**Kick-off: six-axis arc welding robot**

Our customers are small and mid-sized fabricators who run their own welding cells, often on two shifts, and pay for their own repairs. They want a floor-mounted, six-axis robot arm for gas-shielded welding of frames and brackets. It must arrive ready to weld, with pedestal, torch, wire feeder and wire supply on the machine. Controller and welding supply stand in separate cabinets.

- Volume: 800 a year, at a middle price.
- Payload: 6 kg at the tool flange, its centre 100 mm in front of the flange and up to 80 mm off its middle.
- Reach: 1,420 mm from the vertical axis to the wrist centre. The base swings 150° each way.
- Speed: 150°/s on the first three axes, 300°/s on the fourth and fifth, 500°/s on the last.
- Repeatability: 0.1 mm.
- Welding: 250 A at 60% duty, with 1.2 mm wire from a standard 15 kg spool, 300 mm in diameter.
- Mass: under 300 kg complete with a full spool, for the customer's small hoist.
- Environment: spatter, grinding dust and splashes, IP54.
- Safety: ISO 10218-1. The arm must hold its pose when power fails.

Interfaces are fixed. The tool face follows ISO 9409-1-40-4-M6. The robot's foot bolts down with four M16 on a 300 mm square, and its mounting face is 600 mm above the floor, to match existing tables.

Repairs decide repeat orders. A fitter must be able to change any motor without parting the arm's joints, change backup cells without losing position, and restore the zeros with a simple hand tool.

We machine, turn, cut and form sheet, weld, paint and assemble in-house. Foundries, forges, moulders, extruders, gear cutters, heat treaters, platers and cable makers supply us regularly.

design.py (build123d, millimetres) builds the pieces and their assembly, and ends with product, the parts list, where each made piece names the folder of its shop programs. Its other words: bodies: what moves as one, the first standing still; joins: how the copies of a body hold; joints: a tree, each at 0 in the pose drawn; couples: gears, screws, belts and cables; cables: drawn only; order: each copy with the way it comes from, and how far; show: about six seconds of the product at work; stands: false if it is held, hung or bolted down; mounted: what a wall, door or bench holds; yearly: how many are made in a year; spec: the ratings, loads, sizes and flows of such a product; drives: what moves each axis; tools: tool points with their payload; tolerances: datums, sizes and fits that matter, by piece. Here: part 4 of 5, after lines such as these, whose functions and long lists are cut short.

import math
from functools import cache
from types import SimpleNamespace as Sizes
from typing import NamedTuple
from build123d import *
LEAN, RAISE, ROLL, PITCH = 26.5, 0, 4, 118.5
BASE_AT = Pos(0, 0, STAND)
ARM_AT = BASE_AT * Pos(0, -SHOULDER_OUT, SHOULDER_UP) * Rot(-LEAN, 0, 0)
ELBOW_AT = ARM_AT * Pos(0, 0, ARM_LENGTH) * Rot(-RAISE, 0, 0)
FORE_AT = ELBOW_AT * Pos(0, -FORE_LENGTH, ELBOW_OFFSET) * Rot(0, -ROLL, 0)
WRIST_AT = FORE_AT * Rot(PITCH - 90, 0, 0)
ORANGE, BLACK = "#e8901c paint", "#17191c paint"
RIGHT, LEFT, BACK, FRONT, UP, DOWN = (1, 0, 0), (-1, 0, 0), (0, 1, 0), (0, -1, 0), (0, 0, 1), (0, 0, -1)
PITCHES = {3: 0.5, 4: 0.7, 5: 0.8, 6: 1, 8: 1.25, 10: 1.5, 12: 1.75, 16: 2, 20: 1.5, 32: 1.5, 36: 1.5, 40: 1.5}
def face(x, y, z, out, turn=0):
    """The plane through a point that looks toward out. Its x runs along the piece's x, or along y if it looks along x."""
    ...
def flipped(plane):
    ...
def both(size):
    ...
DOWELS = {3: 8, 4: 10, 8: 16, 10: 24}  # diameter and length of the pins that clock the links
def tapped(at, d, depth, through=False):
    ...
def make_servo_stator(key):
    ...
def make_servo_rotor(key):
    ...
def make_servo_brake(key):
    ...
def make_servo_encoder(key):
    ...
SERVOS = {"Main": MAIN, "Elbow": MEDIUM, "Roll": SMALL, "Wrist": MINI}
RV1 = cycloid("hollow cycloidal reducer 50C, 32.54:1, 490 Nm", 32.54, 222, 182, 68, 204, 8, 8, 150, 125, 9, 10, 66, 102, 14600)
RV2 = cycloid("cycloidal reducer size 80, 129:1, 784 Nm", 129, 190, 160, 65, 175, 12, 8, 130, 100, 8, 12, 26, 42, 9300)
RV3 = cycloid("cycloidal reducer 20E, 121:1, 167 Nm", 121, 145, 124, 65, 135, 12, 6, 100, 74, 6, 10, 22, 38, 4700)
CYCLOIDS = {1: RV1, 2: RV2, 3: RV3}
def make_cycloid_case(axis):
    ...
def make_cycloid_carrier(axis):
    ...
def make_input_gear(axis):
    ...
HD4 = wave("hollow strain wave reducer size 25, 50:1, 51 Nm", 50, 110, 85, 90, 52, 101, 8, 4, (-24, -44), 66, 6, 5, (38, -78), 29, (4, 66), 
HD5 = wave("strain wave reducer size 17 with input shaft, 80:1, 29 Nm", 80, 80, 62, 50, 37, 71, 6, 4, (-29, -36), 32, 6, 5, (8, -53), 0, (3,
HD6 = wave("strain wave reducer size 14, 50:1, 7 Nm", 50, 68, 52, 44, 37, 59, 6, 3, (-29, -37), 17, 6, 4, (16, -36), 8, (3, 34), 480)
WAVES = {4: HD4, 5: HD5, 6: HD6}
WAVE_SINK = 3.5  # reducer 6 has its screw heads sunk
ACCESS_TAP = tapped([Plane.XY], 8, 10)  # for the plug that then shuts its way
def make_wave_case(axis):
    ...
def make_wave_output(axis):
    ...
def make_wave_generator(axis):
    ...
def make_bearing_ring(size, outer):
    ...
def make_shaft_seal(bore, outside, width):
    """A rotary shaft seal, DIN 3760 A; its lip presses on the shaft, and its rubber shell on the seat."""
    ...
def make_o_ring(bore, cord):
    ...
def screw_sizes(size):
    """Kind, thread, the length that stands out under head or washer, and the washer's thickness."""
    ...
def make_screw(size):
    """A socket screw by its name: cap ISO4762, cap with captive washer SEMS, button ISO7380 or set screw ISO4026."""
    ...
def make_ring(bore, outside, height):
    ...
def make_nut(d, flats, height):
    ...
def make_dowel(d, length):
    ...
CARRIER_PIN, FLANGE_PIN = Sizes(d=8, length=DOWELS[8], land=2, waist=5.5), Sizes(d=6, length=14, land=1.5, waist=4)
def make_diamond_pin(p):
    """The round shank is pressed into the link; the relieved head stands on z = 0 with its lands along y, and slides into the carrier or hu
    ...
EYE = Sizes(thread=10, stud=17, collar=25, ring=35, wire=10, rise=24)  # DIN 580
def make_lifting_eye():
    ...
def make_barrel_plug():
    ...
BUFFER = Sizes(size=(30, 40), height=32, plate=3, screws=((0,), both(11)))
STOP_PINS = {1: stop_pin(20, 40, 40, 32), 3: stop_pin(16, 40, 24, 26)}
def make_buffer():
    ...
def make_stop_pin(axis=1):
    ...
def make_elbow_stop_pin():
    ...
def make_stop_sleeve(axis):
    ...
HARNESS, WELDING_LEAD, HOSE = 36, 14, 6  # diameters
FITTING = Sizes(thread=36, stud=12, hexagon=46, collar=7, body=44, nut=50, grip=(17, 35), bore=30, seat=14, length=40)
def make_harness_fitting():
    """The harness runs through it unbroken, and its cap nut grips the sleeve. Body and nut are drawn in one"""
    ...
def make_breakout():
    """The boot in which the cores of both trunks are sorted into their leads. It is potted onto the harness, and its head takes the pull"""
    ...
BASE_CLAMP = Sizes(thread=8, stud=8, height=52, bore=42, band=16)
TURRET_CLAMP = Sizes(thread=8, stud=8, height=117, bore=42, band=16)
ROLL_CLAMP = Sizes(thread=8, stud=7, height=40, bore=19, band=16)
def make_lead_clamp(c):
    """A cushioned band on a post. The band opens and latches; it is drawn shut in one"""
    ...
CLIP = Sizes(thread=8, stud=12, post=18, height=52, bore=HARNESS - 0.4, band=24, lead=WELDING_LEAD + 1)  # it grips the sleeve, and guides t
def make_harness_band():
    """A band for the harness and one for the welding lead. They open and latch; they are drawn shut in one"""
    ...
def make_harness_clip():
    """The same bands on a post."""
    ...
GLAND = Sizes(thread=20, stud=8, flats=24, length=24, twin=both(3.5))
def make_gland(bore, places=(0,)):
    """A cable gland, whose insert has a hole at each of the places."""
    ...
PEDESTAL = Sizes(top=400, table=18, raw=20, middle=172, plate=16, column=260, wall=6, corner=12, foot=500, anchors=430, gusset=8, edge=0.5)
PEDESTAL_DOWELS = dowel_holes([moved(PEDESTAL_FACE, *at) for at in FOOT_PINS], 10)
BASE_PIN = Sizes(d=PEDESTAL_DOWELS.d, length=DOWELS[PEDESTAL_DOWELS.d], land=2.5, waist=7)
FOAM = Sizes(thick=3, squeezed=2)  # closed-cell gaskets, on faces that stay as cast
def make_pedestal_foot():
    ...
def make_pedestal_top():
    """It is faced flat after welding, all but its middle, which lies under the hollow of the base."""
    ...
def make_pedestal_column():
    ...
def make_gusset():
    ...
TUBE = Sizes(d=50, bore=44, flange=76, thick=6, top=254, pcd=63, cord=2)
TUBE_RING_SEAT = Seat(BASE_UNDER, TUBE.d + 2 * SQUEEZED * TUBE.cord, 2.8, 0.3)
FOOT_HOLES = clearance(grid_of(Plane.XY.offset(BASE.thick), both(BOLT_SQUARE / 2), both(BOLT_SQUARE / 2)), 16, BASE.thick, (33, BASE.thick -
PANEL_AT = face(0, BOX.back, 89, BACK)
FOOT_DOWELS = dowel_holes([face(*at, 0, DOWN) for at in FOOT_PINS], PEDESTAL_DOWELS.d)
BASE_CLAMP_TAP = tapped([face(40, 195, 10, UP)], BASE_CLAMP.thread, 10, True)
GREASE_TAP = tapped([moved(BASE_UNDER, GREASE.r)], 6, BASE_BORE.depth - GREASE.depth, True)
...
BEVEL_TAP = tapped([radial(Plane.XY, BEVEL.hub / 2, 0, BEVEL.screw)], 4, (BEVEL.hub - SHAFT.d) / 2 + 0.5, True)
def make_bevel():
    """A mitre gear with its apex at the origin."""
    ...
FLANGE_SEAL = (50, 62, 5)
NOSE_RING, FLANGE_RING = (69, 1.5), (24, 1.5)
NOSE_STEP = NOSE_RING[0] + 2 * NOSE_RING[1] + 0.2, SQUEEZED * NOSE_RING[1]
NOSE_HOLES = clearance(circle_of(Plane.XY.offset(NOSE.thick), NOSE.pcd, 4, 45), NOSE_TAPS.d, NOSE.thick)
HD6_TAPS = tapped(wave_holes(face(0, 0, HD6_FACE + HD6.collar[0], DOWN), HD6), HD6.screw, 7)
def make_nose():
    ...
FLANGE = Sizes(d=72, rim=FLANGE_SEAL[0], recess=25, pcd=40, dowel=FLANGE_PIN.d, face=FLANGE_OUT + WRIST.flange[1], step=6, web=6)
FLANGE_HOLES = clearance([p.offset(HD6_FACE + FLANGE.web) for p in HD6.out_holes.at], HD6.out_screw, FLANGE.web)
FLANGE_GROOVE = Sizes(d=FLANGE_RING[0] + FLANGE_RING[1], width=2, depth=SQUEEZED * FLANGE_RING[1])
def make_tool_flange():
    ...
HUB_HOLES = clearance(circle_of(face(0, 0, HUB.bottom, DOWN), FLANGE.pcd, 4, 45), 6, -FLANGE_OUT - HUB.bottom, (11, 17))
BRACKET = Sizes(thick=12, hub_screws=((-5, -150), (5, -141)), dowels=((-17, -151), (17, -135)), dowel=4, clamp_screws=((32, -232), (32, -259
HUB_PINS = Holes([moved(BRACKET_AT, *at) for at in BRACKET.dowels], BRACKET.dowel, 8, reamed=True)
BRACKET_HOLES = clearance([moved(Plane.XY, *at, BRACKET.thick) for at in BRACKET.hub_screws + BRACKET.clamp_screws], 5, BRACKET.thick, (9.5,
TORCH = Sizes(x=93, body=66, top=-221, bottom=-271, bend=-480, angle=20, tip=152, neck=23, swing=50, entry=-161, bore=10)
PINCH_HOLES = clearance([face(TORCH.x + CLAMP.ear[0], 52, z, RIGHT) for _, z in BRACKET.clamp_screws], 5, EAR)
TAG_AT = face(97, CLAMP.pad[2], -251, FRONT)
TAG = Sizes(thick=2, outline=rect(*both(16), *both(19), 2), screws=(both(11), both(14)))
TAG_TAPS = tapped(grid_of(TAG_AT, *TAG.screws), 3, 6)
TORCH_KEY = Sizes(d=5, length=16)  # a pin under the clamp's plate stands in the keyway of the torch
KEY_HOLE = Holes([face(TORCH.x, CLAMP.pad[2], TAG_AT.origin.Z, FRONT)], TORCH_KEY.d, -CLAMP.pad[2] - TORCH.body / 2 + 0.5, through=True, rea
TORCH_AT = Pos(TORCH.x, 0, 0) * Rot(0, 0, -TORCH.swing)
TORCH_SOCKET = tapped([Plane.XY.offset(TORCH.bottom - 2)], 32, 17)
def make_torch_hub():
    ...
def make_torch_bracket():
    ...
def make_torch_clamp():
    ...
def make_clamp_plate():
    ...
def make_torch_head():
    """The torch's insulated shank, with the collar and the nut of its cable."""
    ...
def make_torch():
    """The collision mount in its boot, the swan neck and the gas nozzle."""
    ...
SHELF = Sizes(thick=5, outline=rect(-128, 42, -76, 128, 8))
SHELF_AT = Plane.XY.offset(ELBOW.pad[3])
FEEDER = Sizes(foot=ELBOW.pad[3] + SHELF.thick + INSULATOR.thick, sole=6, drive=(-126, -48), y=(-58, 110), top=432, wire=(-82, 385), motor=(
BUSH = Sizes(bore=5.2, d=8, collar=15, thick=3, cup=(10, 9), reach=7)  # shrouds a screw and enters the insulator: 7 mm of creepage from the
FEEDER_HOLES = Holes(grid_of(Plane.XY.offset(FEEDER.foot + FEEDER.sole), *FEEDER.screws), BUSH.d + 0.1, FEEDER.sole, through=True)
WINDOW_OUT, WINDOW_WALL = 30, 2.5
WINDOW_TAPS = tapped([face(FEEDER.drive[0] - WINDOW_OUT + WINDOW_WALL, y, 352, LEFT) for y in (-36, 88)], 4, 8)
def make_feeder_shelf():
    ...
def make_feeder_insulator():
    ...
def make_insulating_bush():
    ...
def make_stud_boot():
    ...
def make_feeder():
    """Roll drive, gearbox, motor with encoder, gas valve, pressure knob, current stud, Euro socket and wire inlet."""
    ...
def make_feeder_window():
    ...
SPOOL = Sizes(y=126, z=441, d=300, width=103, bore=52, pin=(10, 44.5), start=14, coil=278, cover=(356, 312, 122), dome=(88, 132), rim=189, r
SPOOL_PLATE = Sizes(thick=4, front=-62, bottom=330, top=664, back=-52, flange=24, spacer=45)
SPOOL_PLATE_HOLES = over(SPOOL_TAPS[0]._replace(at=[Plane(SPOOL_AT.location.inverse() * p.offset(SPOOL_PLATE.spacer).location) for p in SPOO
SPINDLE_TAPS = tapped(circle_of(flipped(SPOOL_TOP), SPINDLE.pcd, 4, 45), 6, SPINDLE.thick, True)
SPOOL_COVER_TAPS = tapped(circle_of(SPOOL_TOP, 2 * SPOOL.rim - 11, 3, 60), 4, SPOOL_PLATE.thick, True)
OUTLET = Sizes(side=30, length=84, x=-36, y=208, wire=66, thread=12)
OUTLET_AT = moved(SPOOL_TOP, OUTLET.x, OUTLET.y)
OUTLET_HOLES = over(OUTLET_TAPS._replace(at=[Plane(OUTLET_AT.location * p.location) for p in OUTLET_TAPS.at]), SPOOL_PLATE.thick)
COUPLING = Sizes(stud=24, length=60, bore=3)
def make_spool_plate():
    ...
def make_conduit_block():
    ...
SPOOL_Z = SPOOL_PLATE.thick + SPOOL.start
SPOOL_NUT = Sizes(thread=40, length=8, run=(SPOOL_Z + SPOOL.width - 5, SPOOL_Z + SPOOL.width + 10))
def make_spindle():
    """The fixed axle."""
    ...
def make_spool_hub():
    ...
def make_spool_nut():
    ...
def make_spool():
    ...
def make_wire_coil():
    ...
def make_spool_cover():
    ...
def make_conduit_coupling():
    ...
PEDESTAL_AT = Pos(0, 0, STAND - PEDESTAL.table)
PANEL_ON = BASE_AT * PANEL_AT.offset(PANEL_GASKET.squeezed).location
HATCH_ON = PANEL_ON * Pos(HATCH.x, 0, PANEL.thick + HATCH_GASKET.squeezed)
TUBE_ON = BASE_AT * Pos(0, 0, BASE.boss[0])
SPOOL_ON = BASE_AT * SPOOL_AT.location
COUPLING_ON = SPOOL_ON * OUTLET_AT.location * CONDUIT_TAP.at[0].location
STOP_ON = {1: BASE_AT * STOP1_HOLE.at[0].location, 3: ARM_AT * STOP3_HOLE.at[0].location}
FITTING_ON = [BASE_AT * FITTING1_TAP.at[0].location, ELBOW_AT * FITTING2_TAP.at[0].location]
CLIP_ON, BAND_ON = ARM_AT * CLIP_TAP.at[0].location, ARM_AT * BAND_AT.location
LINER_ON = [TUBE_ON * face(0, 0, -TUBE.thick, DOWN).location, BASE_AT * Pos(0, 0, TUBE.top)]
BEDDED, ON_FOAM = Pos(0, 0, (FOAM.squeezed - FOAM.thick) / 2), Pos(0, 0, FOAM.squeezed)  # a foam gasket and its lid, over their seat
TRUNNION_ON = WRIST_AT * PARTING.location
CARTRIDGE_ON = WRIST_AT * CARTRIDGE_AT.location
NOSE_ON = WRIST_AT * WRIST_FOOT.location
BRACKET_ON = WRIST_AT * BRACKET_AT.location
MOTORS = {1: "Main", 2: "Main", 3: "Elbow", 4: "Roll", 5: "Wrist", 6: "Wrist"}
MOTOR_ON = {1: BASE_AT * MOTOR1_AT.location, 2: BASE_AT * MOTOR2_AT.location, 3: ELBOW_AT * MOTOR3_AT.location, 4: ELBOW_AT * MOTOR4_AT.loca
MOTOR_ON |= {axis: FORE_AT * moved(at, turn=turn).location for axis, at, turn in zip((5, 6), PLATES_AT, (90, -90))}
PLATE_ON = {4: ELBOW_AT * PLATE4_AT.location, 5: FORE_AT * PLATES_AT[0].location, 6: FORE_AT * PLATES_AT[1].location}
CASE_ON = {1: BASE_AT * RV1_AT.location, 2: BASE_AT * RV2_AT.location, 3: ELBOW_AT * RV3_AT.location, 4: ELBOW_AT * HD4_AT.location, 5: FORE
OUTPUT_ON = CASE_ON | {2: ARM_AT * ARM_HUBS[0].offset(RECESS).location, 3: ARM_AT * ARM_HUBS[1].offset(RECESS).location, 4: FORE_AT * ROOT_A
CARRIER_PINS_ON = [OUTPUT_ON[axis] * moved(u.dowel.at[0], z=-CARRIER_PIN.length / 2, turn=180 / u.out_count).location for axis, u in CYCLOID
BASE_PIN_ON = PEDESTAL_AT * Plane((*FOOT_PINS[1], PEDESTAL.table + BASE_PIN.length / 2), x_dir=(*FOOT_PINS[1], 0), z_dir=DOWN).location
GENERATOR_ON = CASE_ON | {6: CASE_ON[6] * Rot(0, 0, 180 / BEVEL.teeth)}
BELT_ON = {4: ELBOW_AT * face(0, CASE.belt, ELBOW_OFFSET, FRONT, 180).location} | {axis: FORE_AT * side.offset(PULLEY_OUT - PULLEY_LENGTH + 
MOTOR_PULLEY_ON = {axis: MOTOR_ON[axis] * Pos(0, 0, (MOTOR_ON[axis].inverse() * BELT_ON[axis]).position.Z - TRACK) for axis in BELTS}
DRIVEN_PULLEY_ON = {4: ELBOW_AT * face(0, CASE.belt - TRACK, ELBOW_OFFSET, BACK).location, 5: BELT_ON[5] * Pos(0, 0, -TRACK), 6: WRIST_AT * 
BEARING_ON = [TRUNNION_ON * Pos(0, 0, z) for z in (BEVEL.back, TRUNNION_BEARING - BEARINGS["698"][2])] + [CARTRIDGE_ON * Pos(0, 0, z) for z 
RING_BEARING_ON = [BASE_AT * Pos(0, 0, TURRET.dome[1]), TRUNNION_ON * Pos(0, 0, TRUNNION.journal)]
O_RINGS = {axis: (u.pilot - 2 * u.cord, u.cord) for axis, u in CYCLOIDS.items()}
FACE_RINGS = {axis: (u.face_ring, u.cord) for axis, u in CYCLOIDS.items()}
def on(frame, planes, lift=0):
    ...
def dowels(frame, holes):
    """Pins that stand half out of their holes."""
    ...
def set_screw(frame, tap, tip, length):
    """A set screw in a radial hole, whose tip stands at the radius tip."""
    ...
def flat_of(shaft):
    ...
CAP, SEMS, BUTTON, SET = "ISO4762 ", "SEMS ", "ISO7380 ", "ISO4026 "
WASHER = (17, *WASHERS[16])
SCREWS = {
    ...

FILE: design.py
    "Root plug": (SET + "M6x6", on(FORE_AT, ROOT_PLUG, -1.2)),
    "Fork lid screw": (BUTTON + "M4x10", on(FORE_AT, CROTCH_TAPS, CROTCH.thick + FOAM.squeezed)),
    "Case 5 screw": (CAP + "M4x16", on(FORE_AT, HD5_TAPS, HD5.collar[0] - HD5.collar[1])),

    "Left cover screw": (CAP + "M4x10", on(FORE_AT, COVER_TAPS[0], COVER.flange + COVER_GASKET.squeezed)),
    "Right cover screw": (CAP + "M4x10", on(FORE_AT, COVER_TAPS[1], COVER.flange + COVER_GASKET.squeezed)),
    "Wrist screw": (SEMS + "M5x16", on(WRIST_AT, WRIST_HOLES)),
    "Wrist plug": (SET + "M6x6", on(WRIST_AT, WRIST_PLUG) + on(WRIST_AT, WRIST_VENT)),
    "Trunnion screw": (CAP + "M4x30", on(TRUNNION_ON, TRUNNION_HOLES)),
    "Bevel set screw": (SET + "M4x5", [at for frame in (TRUNNION_ON, CARTRIDGE_ON) for at in set_screw(frame, BEVEL_TAP, flat_of(SHAFT.d), 5)]),
    "Cartridge screw": (CAP + "M3x8", on(CARTRIDGE_ON, CARTRIDGE_HOLES, -CARTRIDGE.sink[1])),
    "Nose screw": (CAP + "M5x20", on(NOSE_ON, NOSE_HOLES)),
    "Case 6 screw": (CAP + "M3x10", on(NOSE_ON, HD6_TAPS, HD6.collar[0] - HD6.collar[1] - WAVE_SINK)),
    "Generator screw": (CAP + "M3x10", [CARTRIDGE_ON * Pos(0, 0, GENERATOR_HUB[1])]),
    "Access plug": (SET + "M8x8", on(OUTPUT_ON[6], ACCESS_TAP, -0.5)),
    "Flange screw": (CAP + "M4x12", on(NOSE_ON, FLANGE_HOLES)),
    "Hub screw": (CAP + "M6x20", on(WRIST_AT, HUB_HOLES, -HUB_HOLES.sink[1])),
    "Bracket screw": (CAP + "M5x16", on(BRACKET_ON, BRACKET_HOLES, -BRACKET_HOLES.sink[1])),
    "Pinch screw": (CAP + "M5x25", on(WRIST_AT, PINCH_HOLES)),
    "Clamp plate screw": (CAP + "M3x6", on(WRIST_AT, TAG_TAPS, TAG.thick)),
    "Shelf screw": (CAP + "M6x12", on(ELBOW_AT, FEEDER_TAPS, SHELF.thick)),
    "Feeder screw": (CAP + "M5x25", on(ELBOW_AT, FEEDER_HOLES, BUSH.thick)),
    "Window screw": (BUTTON + "M4x8", on(ELBOW_AT, WINDOW_TAPS, WINDOW_WALL)),
    "Spool plate screw": (CAP + "M8x65", on(SPOOL_ON, SPOOL_PLATE_HOLES)),
    "Spindle screw": (CAP + "M6x12", on(SPOOL_ON, SPINDLE_TAPS, SPOOL_PLATE.thick)),
    "Block screw": (CAP + "M6x16", on(SPOOL_ON, OUTLET_HOLES)),
    "Spool cover screw": (BUTTON + "M4x6", on(SPOOL_ON, SPOOL_COVER_TAPS, 2)),
}


def screws(name):
    size, places = SCREWS[name]
    return [(at, make_screw(size)) for at in places]


if __name__ == "__main__":
    assembly = Compound(children=[
        make_pedestal_foot(),  # Pedestal foot-1
        Pos(0, 0, PEDESTAL.plate) * make_pedestal_column(),  # Pedestal column-1
        *[Rot(0, 0, 90 * k) * Pos(PEDESTAL.column / 2, PEDESTAL.gusset / 2, PEDESTAL.plate) * Rot(90, 0, 0) * make_gusset() for k in range(4)],  # Gusset
        PEDESTAL_AT * make_pedestal_top(),  # Pedestal top-1
        dowels(PEDESTAL_AT, PEDESTAL_DOWELS)[0],  # Foot dowel-1
        BASE_PIN_ON * make_diamond_pin(BASE_PIN),  # Foot diamond pin-1
        BASE_AT * make_base(),  # Base-1
        BASE_AT * RATING_AT * make_rating_plate(),  # Rating plate-1
        BASE_AT * BASE_CLAMP_TAP.at[0].location * make_lead_clamp(BASE_CLAMP),  # Base clamp-1
        BASE_AT * GREASE_TAP.at[0].location * make_grease_fitting(),  # Grease fitting-1
        *[at * make_ring(*WASHER) for at in on(BASE_AT, FOOT_HOLES, -FOOT_HOLES.sink[1])],  # Foot washer
        TUBE_ON * make_guide_tube(),  # Guide tube-1
        *[at * make_tube_bush() for at in LINER_ON],  # Tube bush
        TUBE_ON * Pos(0, 0, TUBE_RING_SEAT.depth / 2) * make_o_ring(TUBE.d, TUBE.cord),  # Tube O-ring-1
        BASE_AT * PANEL_AT.location * make_panel_gasket(),  # Panel gasket-1
        PANEL_ON * make_connector_panel(),  # Connector panel-1
        PANEL_ON * SOCKET_AT[0].location * make_socket(POWER_INSERT),  # Socket-1
        PANEL_ON * SOCKET_AT[1].location * make_socket(SIGNAL_INSERT),  # Signal socket-1
        PANEL_ON * WELD_SOCKET.at[0].location * make_weld_socket(),  # Welding socket-1
        PANEL_ON * flipped(WELD_SOCKET.at[0].offset(-PANEL.thick)).location * make_nut(WELD_THREAD, 41, 7),  # Socket nut-1
        PANEL_ON * flipped(EARTH_TAP.at[0].offset(-PANEL.thick)).location * make_nut(EARTH_TAP.d, 10, 5.2),  # Earth nut-1
        PANEL_ON * GAS_UNION.at[0].location * make_gas_union(),  # Gas union-1
        PANEL_ON * GREASE_UNION.at[0].location * make_grease_nipple(),  # Grease nipple-1
        *[at * Rot(180, 0, 0) * make_nut(12, 18, 6) for at in on(PANEL_ON, GAS_UNION.at + GREASE_UNION.at, -PANEL.thick)],  # Union nut
        PANEL_ON * Pos(HATCH.x, 0, PANEL.thick) * make_hatch_gasket(),  # Hatch gasket-1
        HATCH_ON * make_battery_hatch(),  # Battery hatch-1
        *[at * Rot(180, 0, 0) * make_standoff() for at in on(HATCH_ON, SPACER_HOLES)],  # Standoff
        HATCH_ON * BOARD_AT.location * make_battery_board(),  # Battery board-1
        BASE_AT * HOOD_AT * make_connector_hood(),  # Connector hood-1
        STOP_ON[1] * make_stop_pin(),  # Stop pin-1
        STOP_ON[3] * make_elbow_stop_pin(),  # Elbow stop pin-1
        STOP_ON[1] * make_stop_sleeve(1),  # Stop sleeve-1
        STOP_ON[3] * make_stop_sleeve(3),  # Elbow stop sleeve-1
        BASE_AT * make_turret(),  # Turret-1
        BASE_AT * Pos(0, 0, HOUSE.top + (LID_GASKET.squeezed - LID_GASKET.thick) / 2) * make_lid_gasket(),  # Lid gasket-1
        BASE_AT * Pos(0, 0, HOUSE.top + LID_GASKET.squeezed) * make_turret_lid(),  # Turret lid-1
        BASE_AT * CAP2_AT.location * BEDDED * make_shoulder_gasket(),  # Shoulder gasket-1
        BASE_AT * CAP2_AT.location * ON_FOAM * make_shoulder_cap(),  # Shoulder cap-1
        BASE_AT * CAP2_AT.offset(FOAM.squeezed + CAP2.height - CAP2.wall - FILTER.thick).location * make_shoulder_filter(),  # Shoulder filter-1
        *[at * Rot(0, 0, 25) * make_lifting_eye() for at in on(BASE_AT, EYE_TAPS)],  # Lifting eye
        BASE_AT * BARREL_PLUG_TAP.at[0].location * make_barrel_plug(),  # Barrel plug-1
        *[at * make_harness_fitting() for at in FITTING_ON],  # Harness fitting
        FITTING_ON[1] * make_breakout(),  # Breakout boot-1
        BASE_AT * RELIEF_TAP.at[0].location * make_relief_valve(),  # Relief valve-1
        BASE_AT * TURRET_CLAMP_TAP.at[0].location * make_lead_clamp(TURRET_CLAMP),  # Turret clamp-1
        *[at * make_lead_clamp(ROLL_CLAMP) for at in on(ELBOW_AT, ELBOW_CLAMP_TAP) + on(FORE_AT, FORE_CLAMP_TAP)],  # Roll clamp
        BASE_AT * GLAND1_TAP.at[0].location * make_gland(WELDING_LEAD),  # Lead gland-1
        ELBOW_AT * GLAND2_TAP.at[0].location * make_gland(HOSE, GLAND.twin),  # Twin gland-1
        CASE_ON[1] * make_cycloid_case(1),  # Reducer 1 case-1
        OUTPUT_ON[1] * make_cycloid_carrier(1),  # Reducer 1 carrier-1
        BASE_AT * make_centre_gear(),  # Centre gear-1
        MOTOR_ON[1] * make_pinion(),  # Pinion-1
        BASE_AT * flipped(TUBE_SEAL_SEAT.at).location * make_shaft_seal(*TUBE_SEAL),  # Tube seal-1
        BASE_AT * TUBE_SEAL_SEAT.at.location * make_seal_retainer(),  # Seal retainer-1
        CASE_ON[2] * make_cycloid_case(2),  # Reducer 2 case-1
        OUTPUT_ON[2] * make_cycloid_carrier(2),  # Reducer 2 carrier-1
        MOTOR_ON[2] * make_input_gear(2),  # Input gear 2-1
        BASE_AT * flipped(SEAL2_SEAT.at.offset(-1)).location * make_shaft_seal(*INPUTS[2].seal),  # Input seal 2-1
        CASE_ON[3] * make_cycloid_case(3),  # Reducer 3 case-1
        OUTPUT_ON[3] * make_cycloid_carrier(3),  # Reducer 3 carrier-1
        MOTOR_ON[3] * make_input_gear(3),  # Input gear 3-1
        ELBOW_AT * flipped(SEAL3_SEAT.at.offset(-1)).location * make_shaft_seal(*INPUTS[3].seal),  # Input seal 3-1
        CASE_ON[1] * Pos(0, 0, 0.8 - RV1.length) * make_o_ring(*O_RINGS[1]),  # Reducer 1 O-ring-1
        CASE_ON[2] * Pos(0, 0, 0.8 - RV2.length) * make_o_ring(*O_RINGS[2]),  # Reducer 2 O-ring-1
        CASE_ON[3] * Pos(0, 0, 0.8 - RV3.length) * make_o_ring(*O_RINGS[3]),  # Reducer 3 O-ring-1
        OUTPUT_ON[1] * Pos(0, 0, -RV1.cord / 2) * make_o_ring(*FACE_RINGS[1]),  # Carrier 1 O-ring-1
        OUTPUT_ON[2] * Pos(0, 0, -RV2.cord / 2) * make_o_ring(*FACE_RINGS[2]),  # Carrier 2 O-ring-1
        OUTPUT_ON[3] * Pos(0, 0, -RV3.cord / 2) * make_o_ring(*FACE_RINGS[3]),  # Carrier 3 O-ring-1
        *[at * make_diamond_pin(CARRIER_PIN) for at in CARRIER_PINS_ON],  # Carrier dowel
        *[MOTOR_ON[axis] * make_servo_stator("Main") for axis in (1, 2)],  # Main stator
        *[MOTOR_ON[axis] * make_servo_rotor("Main") for axis in (1, 2)],  # Main rotor
        *[MOTOR_ON[axis] * make_servo_brake("Main") for axis in (1, 2)],  # Main brake
        *[MOTOR_ON[axis] * make_servo_encoder("Main") for axis in (1, 2)],  # Main encoder
        MOTOR_ON[3] * make_servo_stator("Elbow"),  # Elbow stator-1
        MOTOR_ON[3] * make_servo_rotor("Elbow"),  # Elbow rotor-1
        MOTOR_ON[3] * make_servo_brake("Elbow"),  # Elbow brake-1
        MOTOR_ON[3] * make_servo_encoder("Elbow"),  # Elbow encoder-1
        MOTOR_ON[4] * make_servo_stator("Roll"),  # Roll stator-1
        MOTOR_ON[4] * make_servo_rotor("Roll"),  # Roll rotor-1
        MOTOR_ON[4] * make_servo_brake("Roll"),  # Roll brake-1
        MOTOR_ON[4] * make_servo_encoder("Roll"),  # Roll encoder-1
        *[MOTOR_ON[axis] * make_servo_stator("Wrist") for axis in (5, 6)],  # Wrist stator
        *[MOTOR_ON[axis] * make_servo_rotor("Wrist") for axis in (5, 6)],  # Wrist rotor
        *[MOTOR_ON[axis] * make_servo_brake("Wrist") for axis in (5, 6)],  # Wrist brake
        *[MOTOR_ON[axis] * make_servo_encoder("Wrist") for axis in (5, 6)],  # Wrist encoder
        ARM_AT * make_lower_arm(),  # Lower arm-1
        *[at * make_zero_plate() for at in on(ARM_AT, ZERO_AT)],  # Zero plate
        *[at * make_buffer() for at in on(ARM_AT, BUFFER_AT)],  # Buffer
        CLIP_ON * make_harness_clip(),  # Harness clip-1
        BAND_ON * make_harness_band(),  # Harness band-1
        ELBOW_AT * make_elbow_housing(),  # Elbow housing-1
        ELBOW_AT * CAP3_AT.location * make_elbow_cap(),  # Elbow cap-1
        ELBOW_AT * CAP3_AT.offset(CAP3.height - CAP3.wall - FILTER.thick).location * make_elbow_filter(),  # Elbow filter-1
        ELBOW_AT * CAP3_AT.offset(0.5).location * make_cap_seal(),  # Cap seal-1
        ELBOW_AT * CASE_LID_AT.location * BEDDED * make_belt_gasket(),  # Belt gasket-1
        ELBOW_AT * CASE_LID_AT.location * ON_FOAM * make_belt_lid(),  # Belt lid-1
        ELBOW_AT * BOX_COVER_AT.location * make_motor_box(),  # Motor box-1
        ELBOW_AT * REAR_AT.location * BEDDED * make_rear_gasket(),  # Rear gasket-1
        ELBOW_AT * REAR_AT.location * ON_FOAM * make_rear_lid(),  # Rear lid-1
        ELBOW_AT * make_box_bead(),  # Box bead-1
        CASE_ON[4] * make_wave_case(4),  # Reducer 4 case-1
        OUTPUT_ON[4] * make_wave_output(4),  # Reducer 4 output-1
        GENERATOR_ON[4] * make_wave_generator(4),  # Reducer 4 generator-1
        ELBOW_AT * flipped(ROLL_SEAL_SEAT.at).location * make_shaft_seal(*ROLL_SEAL),  # Roll seal-1
        PLATE_ON[4] * make_roll_motor_plate(),  # Roll motor plate-1
        DRIVEN_PULLEY_ON[4] * make_pulley("Roll"),  # Roll pulley-1
        MOTOR_PULLEY_ON[4] * make_pulley("Roll motor"),  # Roll motor pulley-1
        BELT_ON[4] * make_belt(4),  # Belt 4-1
        OUTPUT_ON[4] * make_cable_sleeve(),  # Cable sleeve-1
        FORE_AT * make_forearm(),  # Forearm-1
        *dowels(OUTPUT_ON[4], HD4.dowel),  # Root dowel
        FORE_AT * CROTCH_AT.location * BEDDED * make_fork_gasket(),  # Fork gasket-1
        FORE_AT * CROTCH_AT.location * ON_FOAM * make_fork_lid(),  # Fork lid-1
        *[at * make_cover_gasket() for at in on(FORE_AT, FORE_SIDES)],  # Cover gasket
        *[at * make_side_cover() for at in on(FORE_AT, FORE_SIDES, COVER_GASKET.squeezed)],  # Side cover
        *[PLATE_ON[axis] * make_wrist_motor_plate() for axis in (5, 6)],  # Wrist motor plate
        *[at[axis] * make_pulley("Wrist") for at in (MOTOR_PULLEY_ON, DRIVEN_PULLEY_ON) for axis in (5, 6)],  # Wrist pulley
        BELT_ON[5] * make_belt(5),  # Belt 5-1
        BELT_ON[6] * make_belt(6),  # Belt 6-1
        CASE_ON[5] * make_wave_case(5),  # Reducer 5 case-1
        OUTPUT_ON[5] * make_wave_output(5),  # Reducer 5 output-1
        GENERATOR_ON[5] * make_wave_generator(5),  # Reducer 5 generator-1
        WRIST_AT * make_wrist_body(),  # Wrist body-1
        WRIST_AT * flipped(WRIST_RECESS.at).location * make_shaft_seal(*PITCH_SEAL),  # Pitch seal-1
        TRUNNION_ON * make_trunnion(),  # Trunnion-1
        TRUNNION_ON * Pos(0, 0, WRIST.sides[1] - TRUNNION_RING_SEAT.depth / 2) * make_o_ring(*TRUNNION_RING),  # Trunnion O-ring-1
        TRUNNION_ON * face(0, 0, TRUNNION.end, DOWN).location * make_shaft_seal(*CROSS_SEAL),  # Cross seal-1
        *[at * make_bearing_ring("6812", True) for at in RING_BEARING_ON],  # Large outer ring
        *[at * make_bearing_ring("6812", False) for at in RING_BEARING_ON],  # Large inner ring
        *[at * make_bearing_ring("698", True) for at in BEARING_ON],  # Small outer ring
        *[at * make_bearing_ring("698", False) for at in BEARING_ON],  # Small inner ring
        TRUNNION_ON * make_cross_shaft(),  # Cross shaft-1
        CARTRIDGE_ON * make_flange_shaft(),  # Flange shaft-1
        *[at * make_bevel() for at in (TRUNNION_ON, CARTRIDGE_ON)],  # Mitre gear
        CARTRIDGE_ON * make_bevel_cartridge(),  # Bevel cartridge-1
        NOSE_ON * make_nose(),  # Nose-1
        NOSE_ON * Pos(0, 0, NOSE_STEP[1] / 2) * make_o_ring(*NOSE_RING),  # Nose O-ring-1
        OUTPUT_ON[6] * Pos(0, 0, FLANGE_GROOVE.depth / 2) * make_o_ring(*FLANGE_RING),  # Flange O-ring-1
        NOSE_ON * face(0, 0, NOSE.length, DOWN).location * make_shaft_seal(*FLANGE_SEAL),  # Flange seal-1
        *[pin for axis in (5, 6) for pin in dowels(OUTPUT_ON[axis], WAVES[axis].dowel)],  # Wrist dowel
        CASE_ON[6] * make_wave_case(6),  # Reducer 6 case-1
        OUTPUT_ON[6] * make_wave_output(6),  # Reducer 6 output-1
        GENERATOR_ON[6] * make_wave_generator(6),  # Reducer 6 generator-1
        NOSE_ON * make_tool_flange(),  # Tool flange-1
        NOSE_ON * Pos(-FLANGE.pcd / 2, 0, FLANGE.face + FLANGE_PIN.length / 2) * Rot(180, 0, 0) * make_diamond_pin(FLANGE_PIN),  # Dowel-1
        WRIST_AT * make_torch_hub(),  # Torch hub-1
        BRACKET_ON * make_torch_bracket(),  # Torch bracket-1
        *[at * make_dowel(BRACKET.dowel, 16) for at in on(WRIST_AT, HUB_PINS, 0.5 - HUB_PINS.depth)],  # Bracket dowel
        WRIST_AT * make_torch_clamp(),  # Torch clamp-1
        WRIST_AT * KEY_HOLE.at[0].offset(-TORCH_KEY.length).location * make_dowel(TORCH_KEY.d, TORCH_KEY.length),  # Torch key-1
        WRIST_AT * TAG_AT.location * make_clamp_plate(),  # Clamp plate-1
        WRIST_AT * TORCH_AT * make_torch_head(),  # Torch mount-1
        WRIST_AT * TORCH_AT * make_torch(),  # Torch neck-1
        ELBOW_AT * SHELF_AT.location * make_feeder_shelf(),  # Feeder shelf-1
        ELBOW_AT * SHELF_AT.offset(SHELF.thick).location * make_feeder_insulator(),  # Feeder insulator-1
        ELBOW_AT * make_feeder(),  # Wire feeder-1
        ELBOW_AT * make_feeder_window(),  # Feeder window-1
        ELBOW_AT * face(*FEEDER.stud, RIGHT).location * make_stud_boot(),  # Stud boot-1
        *[at * make_insulating_bush() for at in on(ELBOW_AT, FEEDER_HOLES)],  # Insulating bush
        SPOOL_ON * make_spool_plate(),  # Spool plate-1
        *[at * make_ring(8.4, 20, SPOOL_PLATE.spacer) for at in on(BASE_AT, SPOOL_TAPS[0])],  # Spool spacer
        SPOOL_ON * make_spindle(),  # Spool spindle-1
        SPOOL_ON * make_spool_hub(),  # Spool hub-1
        SPOOL_ON * Pos(0, 0, SPOOL_Z) * make_spool(),  # Spool-1
        SPOOL_ON * Pos(0, 0, SPOOL_Z + 6) * make_wire_coil(),  # Wire coil-1
        SPOOL_ON * Pos(0, 0, SPOOL_Z + SPOOL.width) * make_spool_nut(),  # Spool nut-1
        SPOOL_ON * make_spool_cover(),  # Spool cover-1
        SPOOL_ON * OUTLET_AT.location * make_conduit_block(),  # Conduit block-1
        COUPLING_ON * make_conduit_coupling(),  # Conduit coupling-1
        *[at * screw for at, screw in screws("Foot screw")],  # Foot screw
        *[at * screw for at, screw in screws("Carrier 1 screw")],  # Carrier 1 screw
        *[at * screw for at, screw in screws("Case 1 screw")],  # Case 1 screw
        *[at * screw for at, screw in screws("Tube screw")],  # Tube screw
        *[at * screw for at, screw in screws("Panel screw")],  # Panel screw
        *[at * screw for at, screw in screws("Socket screw")],  # Socket screw
        *[at * screw for at, screw in screws("Earth screw")],  # Earth screw
        *[at * screw for at, screw in screws("Board screw")],  # Board screw
        *[at * screw for at, screw in screws("Hatch screw")],  # Hatch screw
        *[at * screw for at, screw in screws("Bond screw")],  # Bond screw
        *[at * screw for at, screw in screws("Hood screw")],  # Hood screw
        *[at * screw for at, screw in screws("Motor 1 screw")],  # Motor 1 screw
        *[at * screw for at, screw in screws("Pinion set screw")],  # Pinion set screw
        *[at * screw for at, screw in screws("Turret lid screw")],  # Turret lid screw
        *[at * screw for at, screw in screws("Boss plug")],  # Boss plug
        *[at * screw for at, screw in screws("Turret plug")],  # Turret plug
        *[at * screw for at, screw in screws("Retainer screw")],  # Retainer screw

        *[at * screw for at, screw in screws("Motor 2 screw")],  # Motor 2 screw
        *[at * screw for at, screw in screws("Shoulder plug")],  # Shoulder plug
        *[at * screw for at, screw in screws("Input set screw")],  # Input set screw
        *[at * screw for at, screw in screws("Case 2 screw")],  # Case 2 screw
        *[at * screw for at, screw in screws("Carrier 2 screw")],  # Carrier 2 screw
        *[at * screw for at, screw in screws("Shoulder cap screw")],  # Shoulder cap screw
        *[at * screw for at, screw in screws("Zero plate screw")],  # Zero plate screw
        *[at * screw for at, screw in screws("Buffer screw")],  # Buffer screw
        *[at * screw for at, screw in screws("Sling plug")],  # Sling plug
        *[at * screw for at, screw in screws("Hub plug")],  # Hub plug
        *[at * screw for at, screw in screws("Carrier 3 screw")],  # Carrier 3 screw
        *[at * screw for at, screw in screws("Case 3 screw")],  # Case 3 screw
        *[at * screw for at, screw in screws("Motor 3 screw")],  # Motor 3 screw
        *[at * screw for at, screw in screws("Elbow plug")],  # Elbow plug
        *[at * screw for at, screw in screws("Tooling plug")],  # Tooling plug
        *[at * screw for at, screw in screws("Elbow cap screw")],  # Elbow cap screw
        *[at * screw for at, screw in screws("Case 4 screw")],  # Case 4 screw
        *[at * screw for at, screw in screws("Roll pulley set screw")],  # Roll pulley set screw
        *[at * screw for at, screw in screws("Motor pulley set screw")],  # Motor pulley set screw
        *[at * screw for at, screw in screws("Wrist pulley set screw")],  # Wrist pulley set screw
        *[at * screw for at, screw in screws("Motor 4 screw")],  # Motor 4 screw
        *[at * screw for at, screw in screws("Motor 5 screw")],  # Motor 5 screw
        *[at * screw for at, screw in screws("Motor 6 screw")],  # Motor 6 screw
        *[at * screw for at, screw in screws("Plate 4 screw")],  # Plate 4 screw
        *[at * screw for at, screw in screws("Plate 5 screw")],  # Plate 5 screw
        *[at * screw for at, screw in screws("Plate 6 screw")],  # Plate 6 screw
        *[at * screw for at, screw in screws("Belt lid screw")],  # Belt lid screw
        *[at * screw for at, screw in screws("Motor box screw")],  # Motor box screw
        *[at * screw for at, screw in screws("Rear lid screw")],  # Rear lid screw
        *[at * screw for at, screw in screws("Root screw")],  # Root screw
        *[at * screw for at, screw in screws("Root plug")],  # Root plug
        *[at * screw for at, screw in screws("Fork lid screw")],  # Fork lid screw
        *[at * screw for at, screw in screws("Case 5 screw")],  # Case 5 screw
        *[at * screw for at, screw in screws("Left cover screw")],  # Left cover screw
        *[at * screw for at, screw in screws("Right cover screw")],  # Right cover screw
        *[at * screw for at, screw in screws("Wrist screw")],  # Wrist screw
        *[at * screw for at, screw in screws("Wrist plug")],  # Wrist plug
        *[at * screw for at, screw in screws("Trunnion screw")],  # Trunnion screw
        *[at * screw for at, screw in screws("Bevel set screw")],  # Bevel set screw
        *[at * screw for at, screw in screws("Cartridge screw")],  # Cartridge screw
        *[at * screw for at, screw in screws("Nose screw")],  # Nose screw
        *[at * screw for at, screw in screws("Case 6 screw")],  # Case 6 screw
        *[at * screw for at, screw in screws("Generator screw")],  # Generator screw
        *[at * screw for at, screw in screws("Access plug")],  # Access plug
        *[at * screw for at, screw in screws("Flange screw")],  # Flange screw
        *[at * screw for at, screw in screws("Hub screw")],  # Hub screw
        *[at * screw for at, screw in screws("Bracket screw")],  # Bracket screw
        *[at * screw for at, screw in screws("Pinch screw")],  # Pinch screw
        *[at * screw for at, screw in screws("Clamp plate screw")],  # Clamp plate screw
        *[at * screw for at, screw in screws("Shelf screw")],  # Shelf screw
        *[at * screw for at, screw in screws("Feeder screw")],  # Feeder screw
        *[at * screw for at, screw in screws("Window screw")],  # Window screw
        *[at * screw for at, screw in screws("Spool plate screw")],  # Spool plate screw
        *[at * screw for at, screw in screws("Spindle screw")],  # Spindle screw
        *[at * screw for at, screw in screws("Block screw")],  # Block screw
        *[at * screw for at, screw in screws("Spool cover screw")],  # Spool cover screw
    ])


# ---------------------------------------------------------------- pieces
STEEL, ALU, BARE, ZINC, RUBBER = "mild steel S235", "aluminium 6061-T6", "aluminium", "zinc steel", "black rubber"
CAST_ALU, SHEET = "aluminium A356", "steel DC01"  # the foundry solution treats and ages the five cast links to T6
MADE = {
    (STEEL, BLACK): ["Pedestal foot", "Pedestal column", "Gusset", "Pedestal top", "Feeder shelf", "Spool plate"],
    ("cast iron", ORANGE): ["Base"],
    (CAST_ALU, ORANGE): ["Turret", "Lower arm", "Elbow housing", "Forearm", "Side cover", "Wrist body"],
    (SHEET, BLACK): ["Connector panel", "Battery hatch", "Connector hood", "Motor box", "Rear lid"],
    (SHEET, ORANGE): ["Turret lid", "Fork lid"],
    (STEEL, ZINC): ["Roll motor plate", "Wrist motor plate", "Seal retainer"],
    ("ABS", "#1d2229 plastic"): ["Shoulder cap", "Elbow cap"],
    ("acetal (POM)", "black plastic"): ["Cable sleeve", "Feeder insulator", "Tube bush"],
    ("structural steel S355", "blackened steel"): ["Stop pin", "Elbow stop pin"],
    ("case-hardening steel 16MnCr5", "steel"): ["Pinion"],
    ("steel C45", "steel"): ["Guide tube", "Trunnion", "Cross shaft", "Flange shaft"],
    ("steel C45", "blackened steel"): ["Tool flange"],
    (ALU, ORANGE): ["Nose"],
    (ALU, BARE): ["Zero plate", "Belt lid", "Bevel cartridge", "Torch hub", "Torch bracket", "Torch clamp", "Clamp plate", "Rating plate"],
    ("acetal (POM)", "#b9ab82 plastic"): ["Conduit block"],
    ("rubber EPDM", RUBBER): ["Panel gasket", "Hatch gasket", "Cover gasket"],
    ("foam", RUBBER): ["Lid gasket", "Shoulder gasket", "Belt gasket", "Rear gasket", "Fork gasket", "Shoulder filter", "Elbow filter"],
    ("FR4", "green plastic"): ["Battery board"],
}


def xyz(vector):
    return [round(v, 4) for v in vector]


def female(holes):
    return [{"male": False, "d": holes.d, "pitch": PITCHES[holes.d], "from": xyz(p.origin), "to": xyz(p.offset(-holes.depth).origin)} for p in holes.at]


def male(d, length, top=0):
    return [{"male": True, "d": d, "pitch": PITCHES[d], "from": [0, 0, top], "to": [0, 0, top - length]}]


def bought(name, material, finish, grams, threads=None):
    return {"bought": name, "material": material, "finish": finish, "grams": round(grams, 1)} | ({"threads": threads} if threads else {})


def seal(size):
    return bought("rotary shaft seal DIN 3760 A {}x{}x{} FKM".format(*size), "rubber FKM", RUBBER, size[1] / 3)


def fastener(size):
    _, d, length, washer = screw_sizes(size)
    if not washer:
        return {"bought": size, "finish": "blackened steel"}
    return bought(f"socket cap screw {size.split()[1]} class 12.9 with captive hardened washer", "steel", "blackened steel", 0.00785 * make_screw(size).volume, male(d, length))


pieces = {name: {"folder": name.lower().replace(" ", "_"), "material": material, "finish": finish} for (material, finish), names in MADE.items() for name in names}
pieces |= {name: fastener(size) for name, (size, _) in SCREWS.items()}
for key, m in SERVOS.items():
    for part, share, finish in (("stator", 0.58, BLACK), ("rotor", 0.2, "steel"), ("brake", 0.17, BLACK), ("encoder", 0.05, "#b01c1c plastic")):
        pieces[f"{key} {part}"] = bought(m.name, "steel", finish, share * m.grams)
for axis, u in CYCLOIDS.items():
    pieces[f"Reducer {axis} case"] = bought(u.name, "steel", "blackened steel", 0.36 * u.grams)
    pieces[f"Reducer {axis} carrier"] = bought(u.name, "steel", "steel", 0.64 * u.grams, female(u.out_holes))
    pieces[f"Reducer {axis} O-ring"] = {"bought": "ORING {}x{}".format(*O_RINGS[axis])}
    pieces[f"Carrier {axis} O-ring"] = {"bought": "ORING {}x{}".format(*FACE_RINGS[axis])}
for axis, g in INPUTS.items():
    pieces[f"Input gear {axis}"] = bought(g.u.name, "steel", "steel", 3.6 * g.gap, female(tapped([g.screw.offset(g.hub / 2 - g.m.key[1])], 5, g.hub / 2 - g.m.key[1])))
    pieces[f"Input seal {axis}"] = seal(g.seal)
for axis, u in WAVES.items():
    pieces[f"Reducer {axis} case"] = bought(u.name, "steel", "blackened steel", 0.5 * u.grams)
    pieces[f"Reducer {axis} output"] = bought(u.name, "steel", "steel", 0.3 * u.grams, female(u.out_holes) + female(ACCESS_TAP) * (axis == 6))
    pieces[f"Reducer {axis} generator"] = bought(u.name, "steel", "steel", 0.2 * u.grams)
    pieces[f"Belt {axis}"] = bought(f"toothed belt HTD {BELTS[axis][0]}-5M-{BELT.width}", "rubber CR", RUBBER, BELTS[axis][0] / 27)
for kind, p in PULLEYS.items():
    pieces[f"{kind} pulley"] = bought(f"toothed pulley HTD {p.teeth}-5M-{BELT.width}, two flanges, {p.bore} H7 bore, M4 thread in the hub", "aluminium", BARE, 0.0027 * make_pulley(kind).volume, female(p.tap))
FEEDER_NAME, HOLDER_NAME, SPOOL_NAME = "four-roll wire feeder with 24 V 80 W motor, encoder and gas valve", "spool holder: axle with friction brake, hub with drive pin, and nut", "spool of 1.2 mm welding wire, 15 kg"
pieces |= {
    "Centre gear": bought(RV1.name, "steel", "steel", 2700),
    "Tube seal": seal(TUBE_SEAL),
    "Tube O-ring": {"bought": f"ORING {TUBE.d}x{TUBE.cord}"},
    "Roll seal": seal(ROLL_SEAL),
    "Pitch seal": seal(PITCH_SEAL),
    "Large outer ring": bought("ball bearing 6812-2RS 60x78x10", "steel", "steel", 65),
    "Large inner ring": bought("ball bearing 6812-2RS 60x78x10", "steel", "steel", 40),
    "Small outer ring": bought("ball bearing 698-2RS C3 8x19x6", "steel", "steel", 4.5),
    "Small inner ring": bought("ball bearing 698-2RS C3 8x19x6", "steel", "steel", 2.7),
    "Cross seal": seal(CROSS_SEAL),
    "Flange seal": seal(FLANGE_SEAL),
    **{f"{name} O-ring": {"bought": "ORING {}x{}".format(*size)} for name, size in (("Trunnion", TRUNNION_RING), ("Nose", NOSE_RING), ("Flange", FLANGE_RING))},
    "Cap seal": bought(f"self-adhesive EPDM foam tape {TAPE.width}x{TAPE.thick}", "foam", RUBBER, 2),
    "Box bead": bought("neutral silicone sealant", "silicone", RUBBER, 26),
    **{f"{name} dowel": {"bought": f"ISO2338 {holes.d}x{DOWELS[holes.d]}"} for name, holes in (("Foot", FOOT_DOWELS), ("Root", ROOT_DOWEL), ("Wrist", WRIST_DOWEL))},
    **{
        name: bought(f"hardened and ground diamond dowel pin {p.d}x{p.length}, p6 shank, head relieved to two lands of {p.land}", "steel", "steel", 0.00785 * make_diamond_pin(p).volume)
        for name, p in (("Foot diamond pin", BASE_PIN), ("Carrier dowel", CARRIER_PIN), ("Dowel", FLANGE_PIN))
    },
    "Torch key": {"bought": f"ISO2338 {TORCH_KEY.d}x{TORCH_KEY.length}"},
    "Mitre gear": bought("hardened mitre gear, module 1.25, 20 teeth, 8 bore", "steel", "steel", 25, female(BEVEL_TAP)),
    "Earth nut": {"bought": "ISO4032 M6"},
    "Bracket dowel": {"bought": f"ISO2338 {BRACKET.dowel}x16"},
    "Union nut": {"bought": "ISO4035 M12"},
    "Gas union": bought("push-in bulkhead union M12 for 6 mm hose", "brass", "steel", 18, male(12, BEHIND)),
    "Socket nut": bought("lock nut M32x1.5", "PA6", "black plastic", 5, female(tapped([Plane.XY.offset(7)], WELD_THREAD, 7))),
    "Foot washer": {"bought": "ISO7089 M16"},
    "Standoff": bought(f"blind self-clinching standoff M3x{BOARD.spacer}", "steel", ZINC, 0.8, female(SPACER_TAP)),
    "Socket": bought("modular bulkhead socket 16B, 8 contacts of 40 A, 16 of 16 A and 12 of 10 A, 400 V, coded, with flange seal", "aluminium", "grey paint", 280),
    "Signal socket": bought("bulkhead socket 16B, 72 contacts, 10 A 250 V, coded, with flange seal", "aluminium", "grey paint", 260),
    "Grease nipple": bought("bulkhead grease nipple M12, DIN 71412 head, for 6 mm hose", "steel", ZINC, 18, male(12, BEHIND)),
    "Grease fitting": bought("straight grease line fitting M6 for 6 mm hose", "brass", "steel", 8, male(GREASE_TAP.d, 8)),
    "Welding socket": bought("welding cable panel socket 35-50, 400 A, insulated", "brass", "black plastic", 140, male(WELD_THREAD, BEHIND)),
    "Lifting eye": bought("lifting eye bolt DIN 580 M10", "steel", ZINC, 110, male(EYE.thread, EYE.stud)),
    "Barrel plug": bought("flanged screw plug M10 with hexagon socket and bonded seal", "steel", ORANGE, 10, male(BARREL_PLUG.thread, BARREL_PLUG.stud)),
    "Buffer": bought("polyurethane stop pad {}x{}x{}, 92 Shore A, bonded to a steel plate".format(*BUFFER.size, BUFFER.height), "TPU", "#c9741c plastic", 62),
    **{name: bought(f"polyurethane sleeve {p.bore}x{p.sleeve}x{p.length}, 90 Shore A", "TPU", "#d9b98a plastic", p.sleeve * p.out / 55) for name, p in zip(("Stop sleeve", "Elbow stop sleeve"), STOP_PINS.values())},
    "Harness fitting": bought(f"straight conduit fitting M36x1.5 with cap nut and seal, {FITTING.bore} bore, for a {HARNESS} mm sleeve", "aluminium", "grey paint", 110, male(FITTING.thread, FITTING.stud)),
    "Breakout boot": bought("potted breakout boot of the harness", "rubber EPDM", RUBBER, 35),
    "Harness band": bought("dress pack wear ring 36 with lead eye", "aluminium", BARE, 45),
    "Relief valve": bought("grease relief valve M10, opens at 0.2 bar", "steel", ZINC, 12, male(RELIEF_TAP.d, RELIEF.stud)),
    "Harness clip": bought("dress pack clamp 36 with lead eye and M8 post", "aluminium", BARE, 90, male(CLIP.thread, CLIP.stud)),
    **{f"{name} clamp": bought(f"cushioned cable clamp {c.bore} on an M8 post", "aluminium", BLACK, 0.0027 * make_lead_clamp(c).volume, male(c.thread, c.stud)) for name, c in (("Base", BASE_CLAMP), ("Turret", TURRET_CLAMP), ("Roll", ROLL_CLAMP))},
    "Lead gland": bought("cable gland M20x1.5", "PA6", "black plastic", 10, male(GLAND.thread, GLAND.stud)),
    "Twin gland": bought("cable gland M20x1.5 with an insert for two 6 mm leads", "PA6", "black plastic", 10, male(GLAND.thread, GLAND.stud)),
    "Insulating bush": bought("insulating cup bush M5", "PA6-GF30", "black plastic", 2),
    "Stud boot": bought("terminal boot for 50 mm2 welding cable", "rubber EPDM", RUBBER, 7),
    "Spool spacer": bought(f"spacer sleeve 8.4x20x{SPOOL_PLATE.spacer}", "aluminium", BARE, 31),
    "Torch mount": bought("robot torch mount with keyed, insulated shank and cable connection, 350 A", "aluminium", BARE, 650, male(TORCH_SOCKET.d, 14, TORCH.bottom - 2)),
    "Torch neck": bought("air-cooled torch neck 350 A with collision sensor", "copper", BLACK, 1100, female(TORCH_SOCKET)),
    "Wire feeder": bought(FEEDER_NAME, "aluminium", BLACK, 4200, female(WINDOW_TAPS)),
    "Feeder window": bought(FEEDER_NAME, "PC", "clear", 70),
    "Spool spindle": bought(HOLDER_NAME, "steel", ZINC, 500, female(SPINDLE_TAPS)),
    "Spool hub": bought(HOLDER_NAME, "PA6", "black plastic", 220, male(SPOOL_NUT.thread, SPOOL_NUT.run[1] - SPOOL_NUT.run[0], SPOOL_NUT.run[1])),
    "Spool nut": bought(HOLDER_NAME, "PA6", "black plastic", 25, female(tapped([Plane.XY.offset(SPOOL_NUT.length)], SPOOL_NUT.thread, SPOOL_NUT.length))),
    "Spool": bought(SPOOL_NAME, "PS", "black plastic", 700),
    "Wire coil": bought(SPOOL_NAME, "steel", "steel", 15000),
    "Spool cover": bought("clear dust cover for a 300 mm spool", "PC", "clear", 600),
    "Conduit coupling": bought("wire conduit quick coupling M12", "brass", "black plastic", 90, male(OUTLET.thread, COUPLING.stud)),
}


# ---------------------------------------------------------------- links, axes and drives
def named(*names):
    """Copies by their names; a name without a number is all the screws of that name, or the only copy of a piece."""
    return [copy for name in names for copy in ([name] if name.rpartition("-")[2].isdigit() else [f"{name}-{k + 1}" for k in range(len(SCREWS[name][1]) if name in SCREWS else 1)])]


def several(name, *numbers):
    return [f"{name}-{k}" for k in numbers]


def motor(axis, *parts):
    number = list(MOTORS.values())[:axis].count(MOTORS[axis])
    return [f"{MOTORS[axis]} {part}-{number}" for part in parts or ("stator", "brake", "encoder")]


def way(frame, direction=UP):
    return xyz((frame * Pos(direction)).position - frame.position)


bodies = {
    "frame": named("Pedestal foot", "Base", "Reducer 1 carrier", "Carrier 1 O-ring"),
    "turret": named("Turret", "Lid gasket", "Turret lid", "Turret lid screw", "Shoulder cap", "Shoulder cap screw", *several("Lifting eye", 1, 2), "Harness fitting-1", "Lead gland", "Turret plug", "Boss plug", "Shoulder plug", "Large outer ring-1", "Tube seal", "Input seal 2")
    + named("Reducer 1 case", "Reducer 1 O-ring", "Case 1 screw", *motor(1), "Motor 1 screw", "Reducer 2 case", "Reducer 2 O-ring", "Case 2 screw", *motor(2), "Motor 2 screw")
    + named("Barrel plug", "Relief valve", "Seal retainer", "Retainer screw", "Turret clamp", "Shoulder gasket", "Shoulder filter", *several("Spool spacer", 1, 2, 3, 4))
    + named("Spool plate", "Spool plate screw", "Spool spindle", "Spindle screw", "Spool cover", "Spool cover screw", "Conduit block", "Block screw", "Conduit coupling"),
    "spool": named("Spool hub", "Spool", "Wire coil", "Spool nut"),
    "centre gear": named("Centre gear", "Large inner ring-1"),
    "rotor 1": named(*motor(1, "rotor"), "Pinion", "Pinion set screw"),
    "rotor 2": named(*motor(2, "rotor"), "Input gear 2", "Input set screw-1"),
    "lower arm": named("Lower arm", "Reducer 2 carrier", "Carrier 2 screw", "Reducer 3 carrier", "Carrier 3 screw", *several("Zero plate", 1, 2), "Zero plate screw")
    + named("Carrier 2 O-ring", "Carrier 3 O-ring", *several("Buffer", 1, 2), "Buffer screw", "Elbow stop pin", "Elbow stop sleeve", *several("Carrier dowel", 2, 3), "Harness clip", "Harness band", "Sling plug", "Hub plug"),
    "elbow": named("Elbow housing", "Elbow cap", "Elbow cap screw", "Elbow plug", "Tooling plug", "Harness fitting-2", "Twin gland", "Reducer 3 case", "Reducer 3 O-ring", "Case 3 screw", "Input seal 3", *motor(3), "Motor 3 screw")
    + named("Reducer 4 case", "Case 4 screw", "Roll seal", *motor(4), "Motor 4 screw", "Roll motor plate", "Plate 4 screw", "Belt 4", "Belt lid", "Belt lid screw", "Motor box", "Motor box screw", "Rear lid", "Rear lid screw")
    + named("Breakout boot", "Roll clamp-1", "Elbow filter", "Cap seal", "Belt gasket", "Rear gasket", "Box bead", "Stud boot")
    + named("Feeder shelf", "Shelf screw", "Feeder insulator", "Wire feeder", "Feeder window", *several("Insulating bush", 1, 2, 3, 4), "Feeder screw", "Window screw"),
    "rotor 3": named(*motor(3, "rotor"), "Input gear 3", "Input set screw-2"),
    "roll input": named("Reducer 4 generator", "Roll pulley", "Roll pulley set screw"),
    "rotor 4": named(*motor(4, "rotor"), "Roll motor pulley", "Motor pulley set screw-1"),
    "forearm": named("Forearm", "Reducer 4 output", "Root screw", "Root dowel", "Root plug", "Roll clamp-2", "Cable sleeve", "Fork gasket", "Fork lid", "Fork lid screw", *several("Side cover", 1, 2), "Left cover screw", "Right cover screw", "Reducer 5 case", "Case 5 screw", "Large outer ring-2")
    + named(*several("Cover gasket", 1, 2), *motor(5), *motor(6), "Motor 5 screw", "Motor 6 screw", *several("Wrist motor plate", 1, 2), "Plate 5 screw", "Plate 6 screw", "Belt 5", "Belt 6"),
    "pitch input": named("Reducer 5 generator", "Wrist pulley-3", "Wrist pulley set screw-1"),
    "rotor 5": named(*motor(5, "rotor"), "Wrist pulley-1", "Motor pulley set screw-2"),
    "rotor 6": named(*motor(6, "rotor"), "Wrist pulley-2", "Motor pulley set screw-3"),
    "wrist": named("Wrist body", "Reducer 5 output", "Wrist screw", "Wrist plug", "Pitch seal", "Trunnion", "Trunnion screw", "Large inner ring-2", *several("Small outer ring", 1, 2, 3, 4), "Bevel cartridge", "Nose", "Nose screw", "Reducer 6 case", "Case 6 screw")
    + named("Wrist dowel-1", "Trunnion O-ring", "Nose O-ring", "Cartridge screw", "Cross seal", "Flange seal"),
    "cross shaft": named("Cross shaft", *several("Small inner ring", 1, 2), "Mitre gear-1", "Bevel set screw-1", "Wrist pulley-4", "Wrist pulley set screw-2"),
    "flange shaft": named("Flange shaft", *several("Small inner ring", 3, 4), "Mitre gear-2", "Bevel set screw-2", "Reducer 6 generator", "Generator screw"),
    "flange": named("Tool flange", "Reducer 6 output", "Flange screw", "Dowel", "Torch hub", "Hub screw", "Torch bracket", *several("Bracket dowel", 1, 2), "Bracket screw", "Torch clamp", "Pinch screw", "Clamp plate", "Clamp plate screw", "Torch mount", "Torch neck")
    + named("Wrist dowel-2", "Flange O-ring", "Access plug", "Torch key"),
}


def hinge(name, parent, child, frame, direction=UP, limits=None, pose=0):
    return {"name": name, "type": "hinge", "on": parent, "moves": child, "at": xyz(frame.position), "axis": way(frame, direction)} | ({"range": [end - pose for end in limits]} if limits else {})


joints = [
    hinge("axis 1", "frame", "turret", CASE_ON[1], DOWN, both(165)),
    hinge("axis 2", "turret", "lower arm", CASE_ON[2], UP, (-85, 150), -LEAN),
    # For its whole range the arm leans forward and the wrist is straight; otherwise the controller keeps the feeder off spool and turret.
    hinge("axis 3", "lower arm", "elbow", CASE_ON[3], UP, (-170, 80), -RAISE) | {"after": {"axis 2": 50, "axis 5": -PITCH}},
    hinge("axis 4", "elbow", "forearm", CASE_ON[4], UP, both(180), ROLL),
    hinge("axis 5", "forearm", "wrist", CASE_ON[5], UP, both(130), PITCH),
    hinge("axis 6", "wrist", "flange", CASE_ON[6], UP, both(360)),
    hinge("centre gear", "turret", "centre gear", RING_BEARING_ON[0]),
    hinge("roll input", "elbow", "roll input", CASE_ON[4]),
    hinge("pitch input", "forearm", "pitch input", DRIVEN_PULLEY_ON[5], DOWN),
    hinge("flange shaft", "wrist", "flange shaft", BEARING_ON[3]),
    hinge("cross shaft", "wrist", "cross shaft", BEARING_ON[1]),
    hinge("spool", "turret", "spool", SPOOL_ON * Pos(0, 0, SPOOL_Z)) | {"holds_by": named("Spool spindle", "Spool hub")},
    *(hinge(f"rotor {axis}", link, f"rotor {axis}", MOTOR_ON[axis], DOWN if axis in (1, 5) else UP) for axis, link in zip(MOTORS, ("turret", "turret", "elbow", "elbow", "forearm", "forearm"))),
]


def reducer(follows, axis, ratio, *between):
    return {"follows": follows, "drive": f"axis {axis}", "ratio": ratio, "between": named(*between), "unit": True}


couples = [
    reducer("centre gear", 1, -RV1.ratio, "Centre gear", "Reducer 1 carrier"),
    {"follows": "rotor 1", "drive": "centre gear", "ratio": -GEARS.wheel / GEARS.pinion, "between": named("Pinion", "Centre gear")},
    reducer("rotor 2", 2, RV2.ratio, "Input gear 2", "Reducer 2 carrier"),
    reducer("rotor 3", 3, -RV3.ratio, "Input gear 3", "Reducer 3 carrier"),
    reducer("roll input", 4, -HD4.ratio, "Reducer 4 generator", "Reducer 4 output"),
    {"follows": "rotor 4", "drive": "roll input", "between": named("Roll motor pulley", "Roll pulley"), "belt": "Belt 4-1"},
    reducer("pitch input", 5, -HD5.ratio, "Reducer 5 generator", "Reducer 5 output"),
    {"follows": "rotor 5", "drive": "pitch input", "between": several("Wrist pulley", 1, 3), "belt": "Belt 5-1"},
    reducer("flange shaft", 6, -HD6.ratio, "Reducer 6 generator", "Reducer 6 output"),
    {"follows": "cross shaft", "drive": "flange shaft", "ratio": -1, "between": several("Mitre gear", 1, 2)},
    # The cross shaft lies on axis 5, so motor 6 also turns with that axis, one to one; the couple counts axis 6 only
    {"follows": "rotor 6", "drive": "cross shaft", "between": several("Wrist pulley", 2, 4), "belt": "Belt 6-1"},
]
# Rated is the lesser of the reducer's rating and the motor's torque after the gearing, of which a cycloidal reducer passes 80% and a strain wave reducer 65 to 75%.
# The servo stages hold each peak within what the reducer bears.
RATINGS = {1: (440, 1225, 175), 2: (490, 1225, 175), 3: (167, 412, 185), 4: (36, 82, 360), 5: (17, 34, 360), 6: (7, 20, 600)}  # rated and peak N m, degrees a second
drives = [{"joint": f"axis {axis}", "by": motor(axis, "stator", "rotor"), "rated": rated, "peak": peak, "speed": speed, "brake": True} | ({"with": "axis 5"} if axis == 6 else {}) for axis, (rated, peak, speed) in RATINGS.items()]

joins = [["Pedestal column-1", plate_, "weld"] for plate_ in named("Pedestal foot", "Pedestal top")]
joins += [[gusset, other, "weld"] for gusset in several("Gusset", 1, 2, 3, 4) for other in named("Pedestal foot", "Pedestal column")]
joins += [["Motor box-1", "Rear lid-1", "weld"]]  # a TIG corner seam; the pedestal has MIG fillets
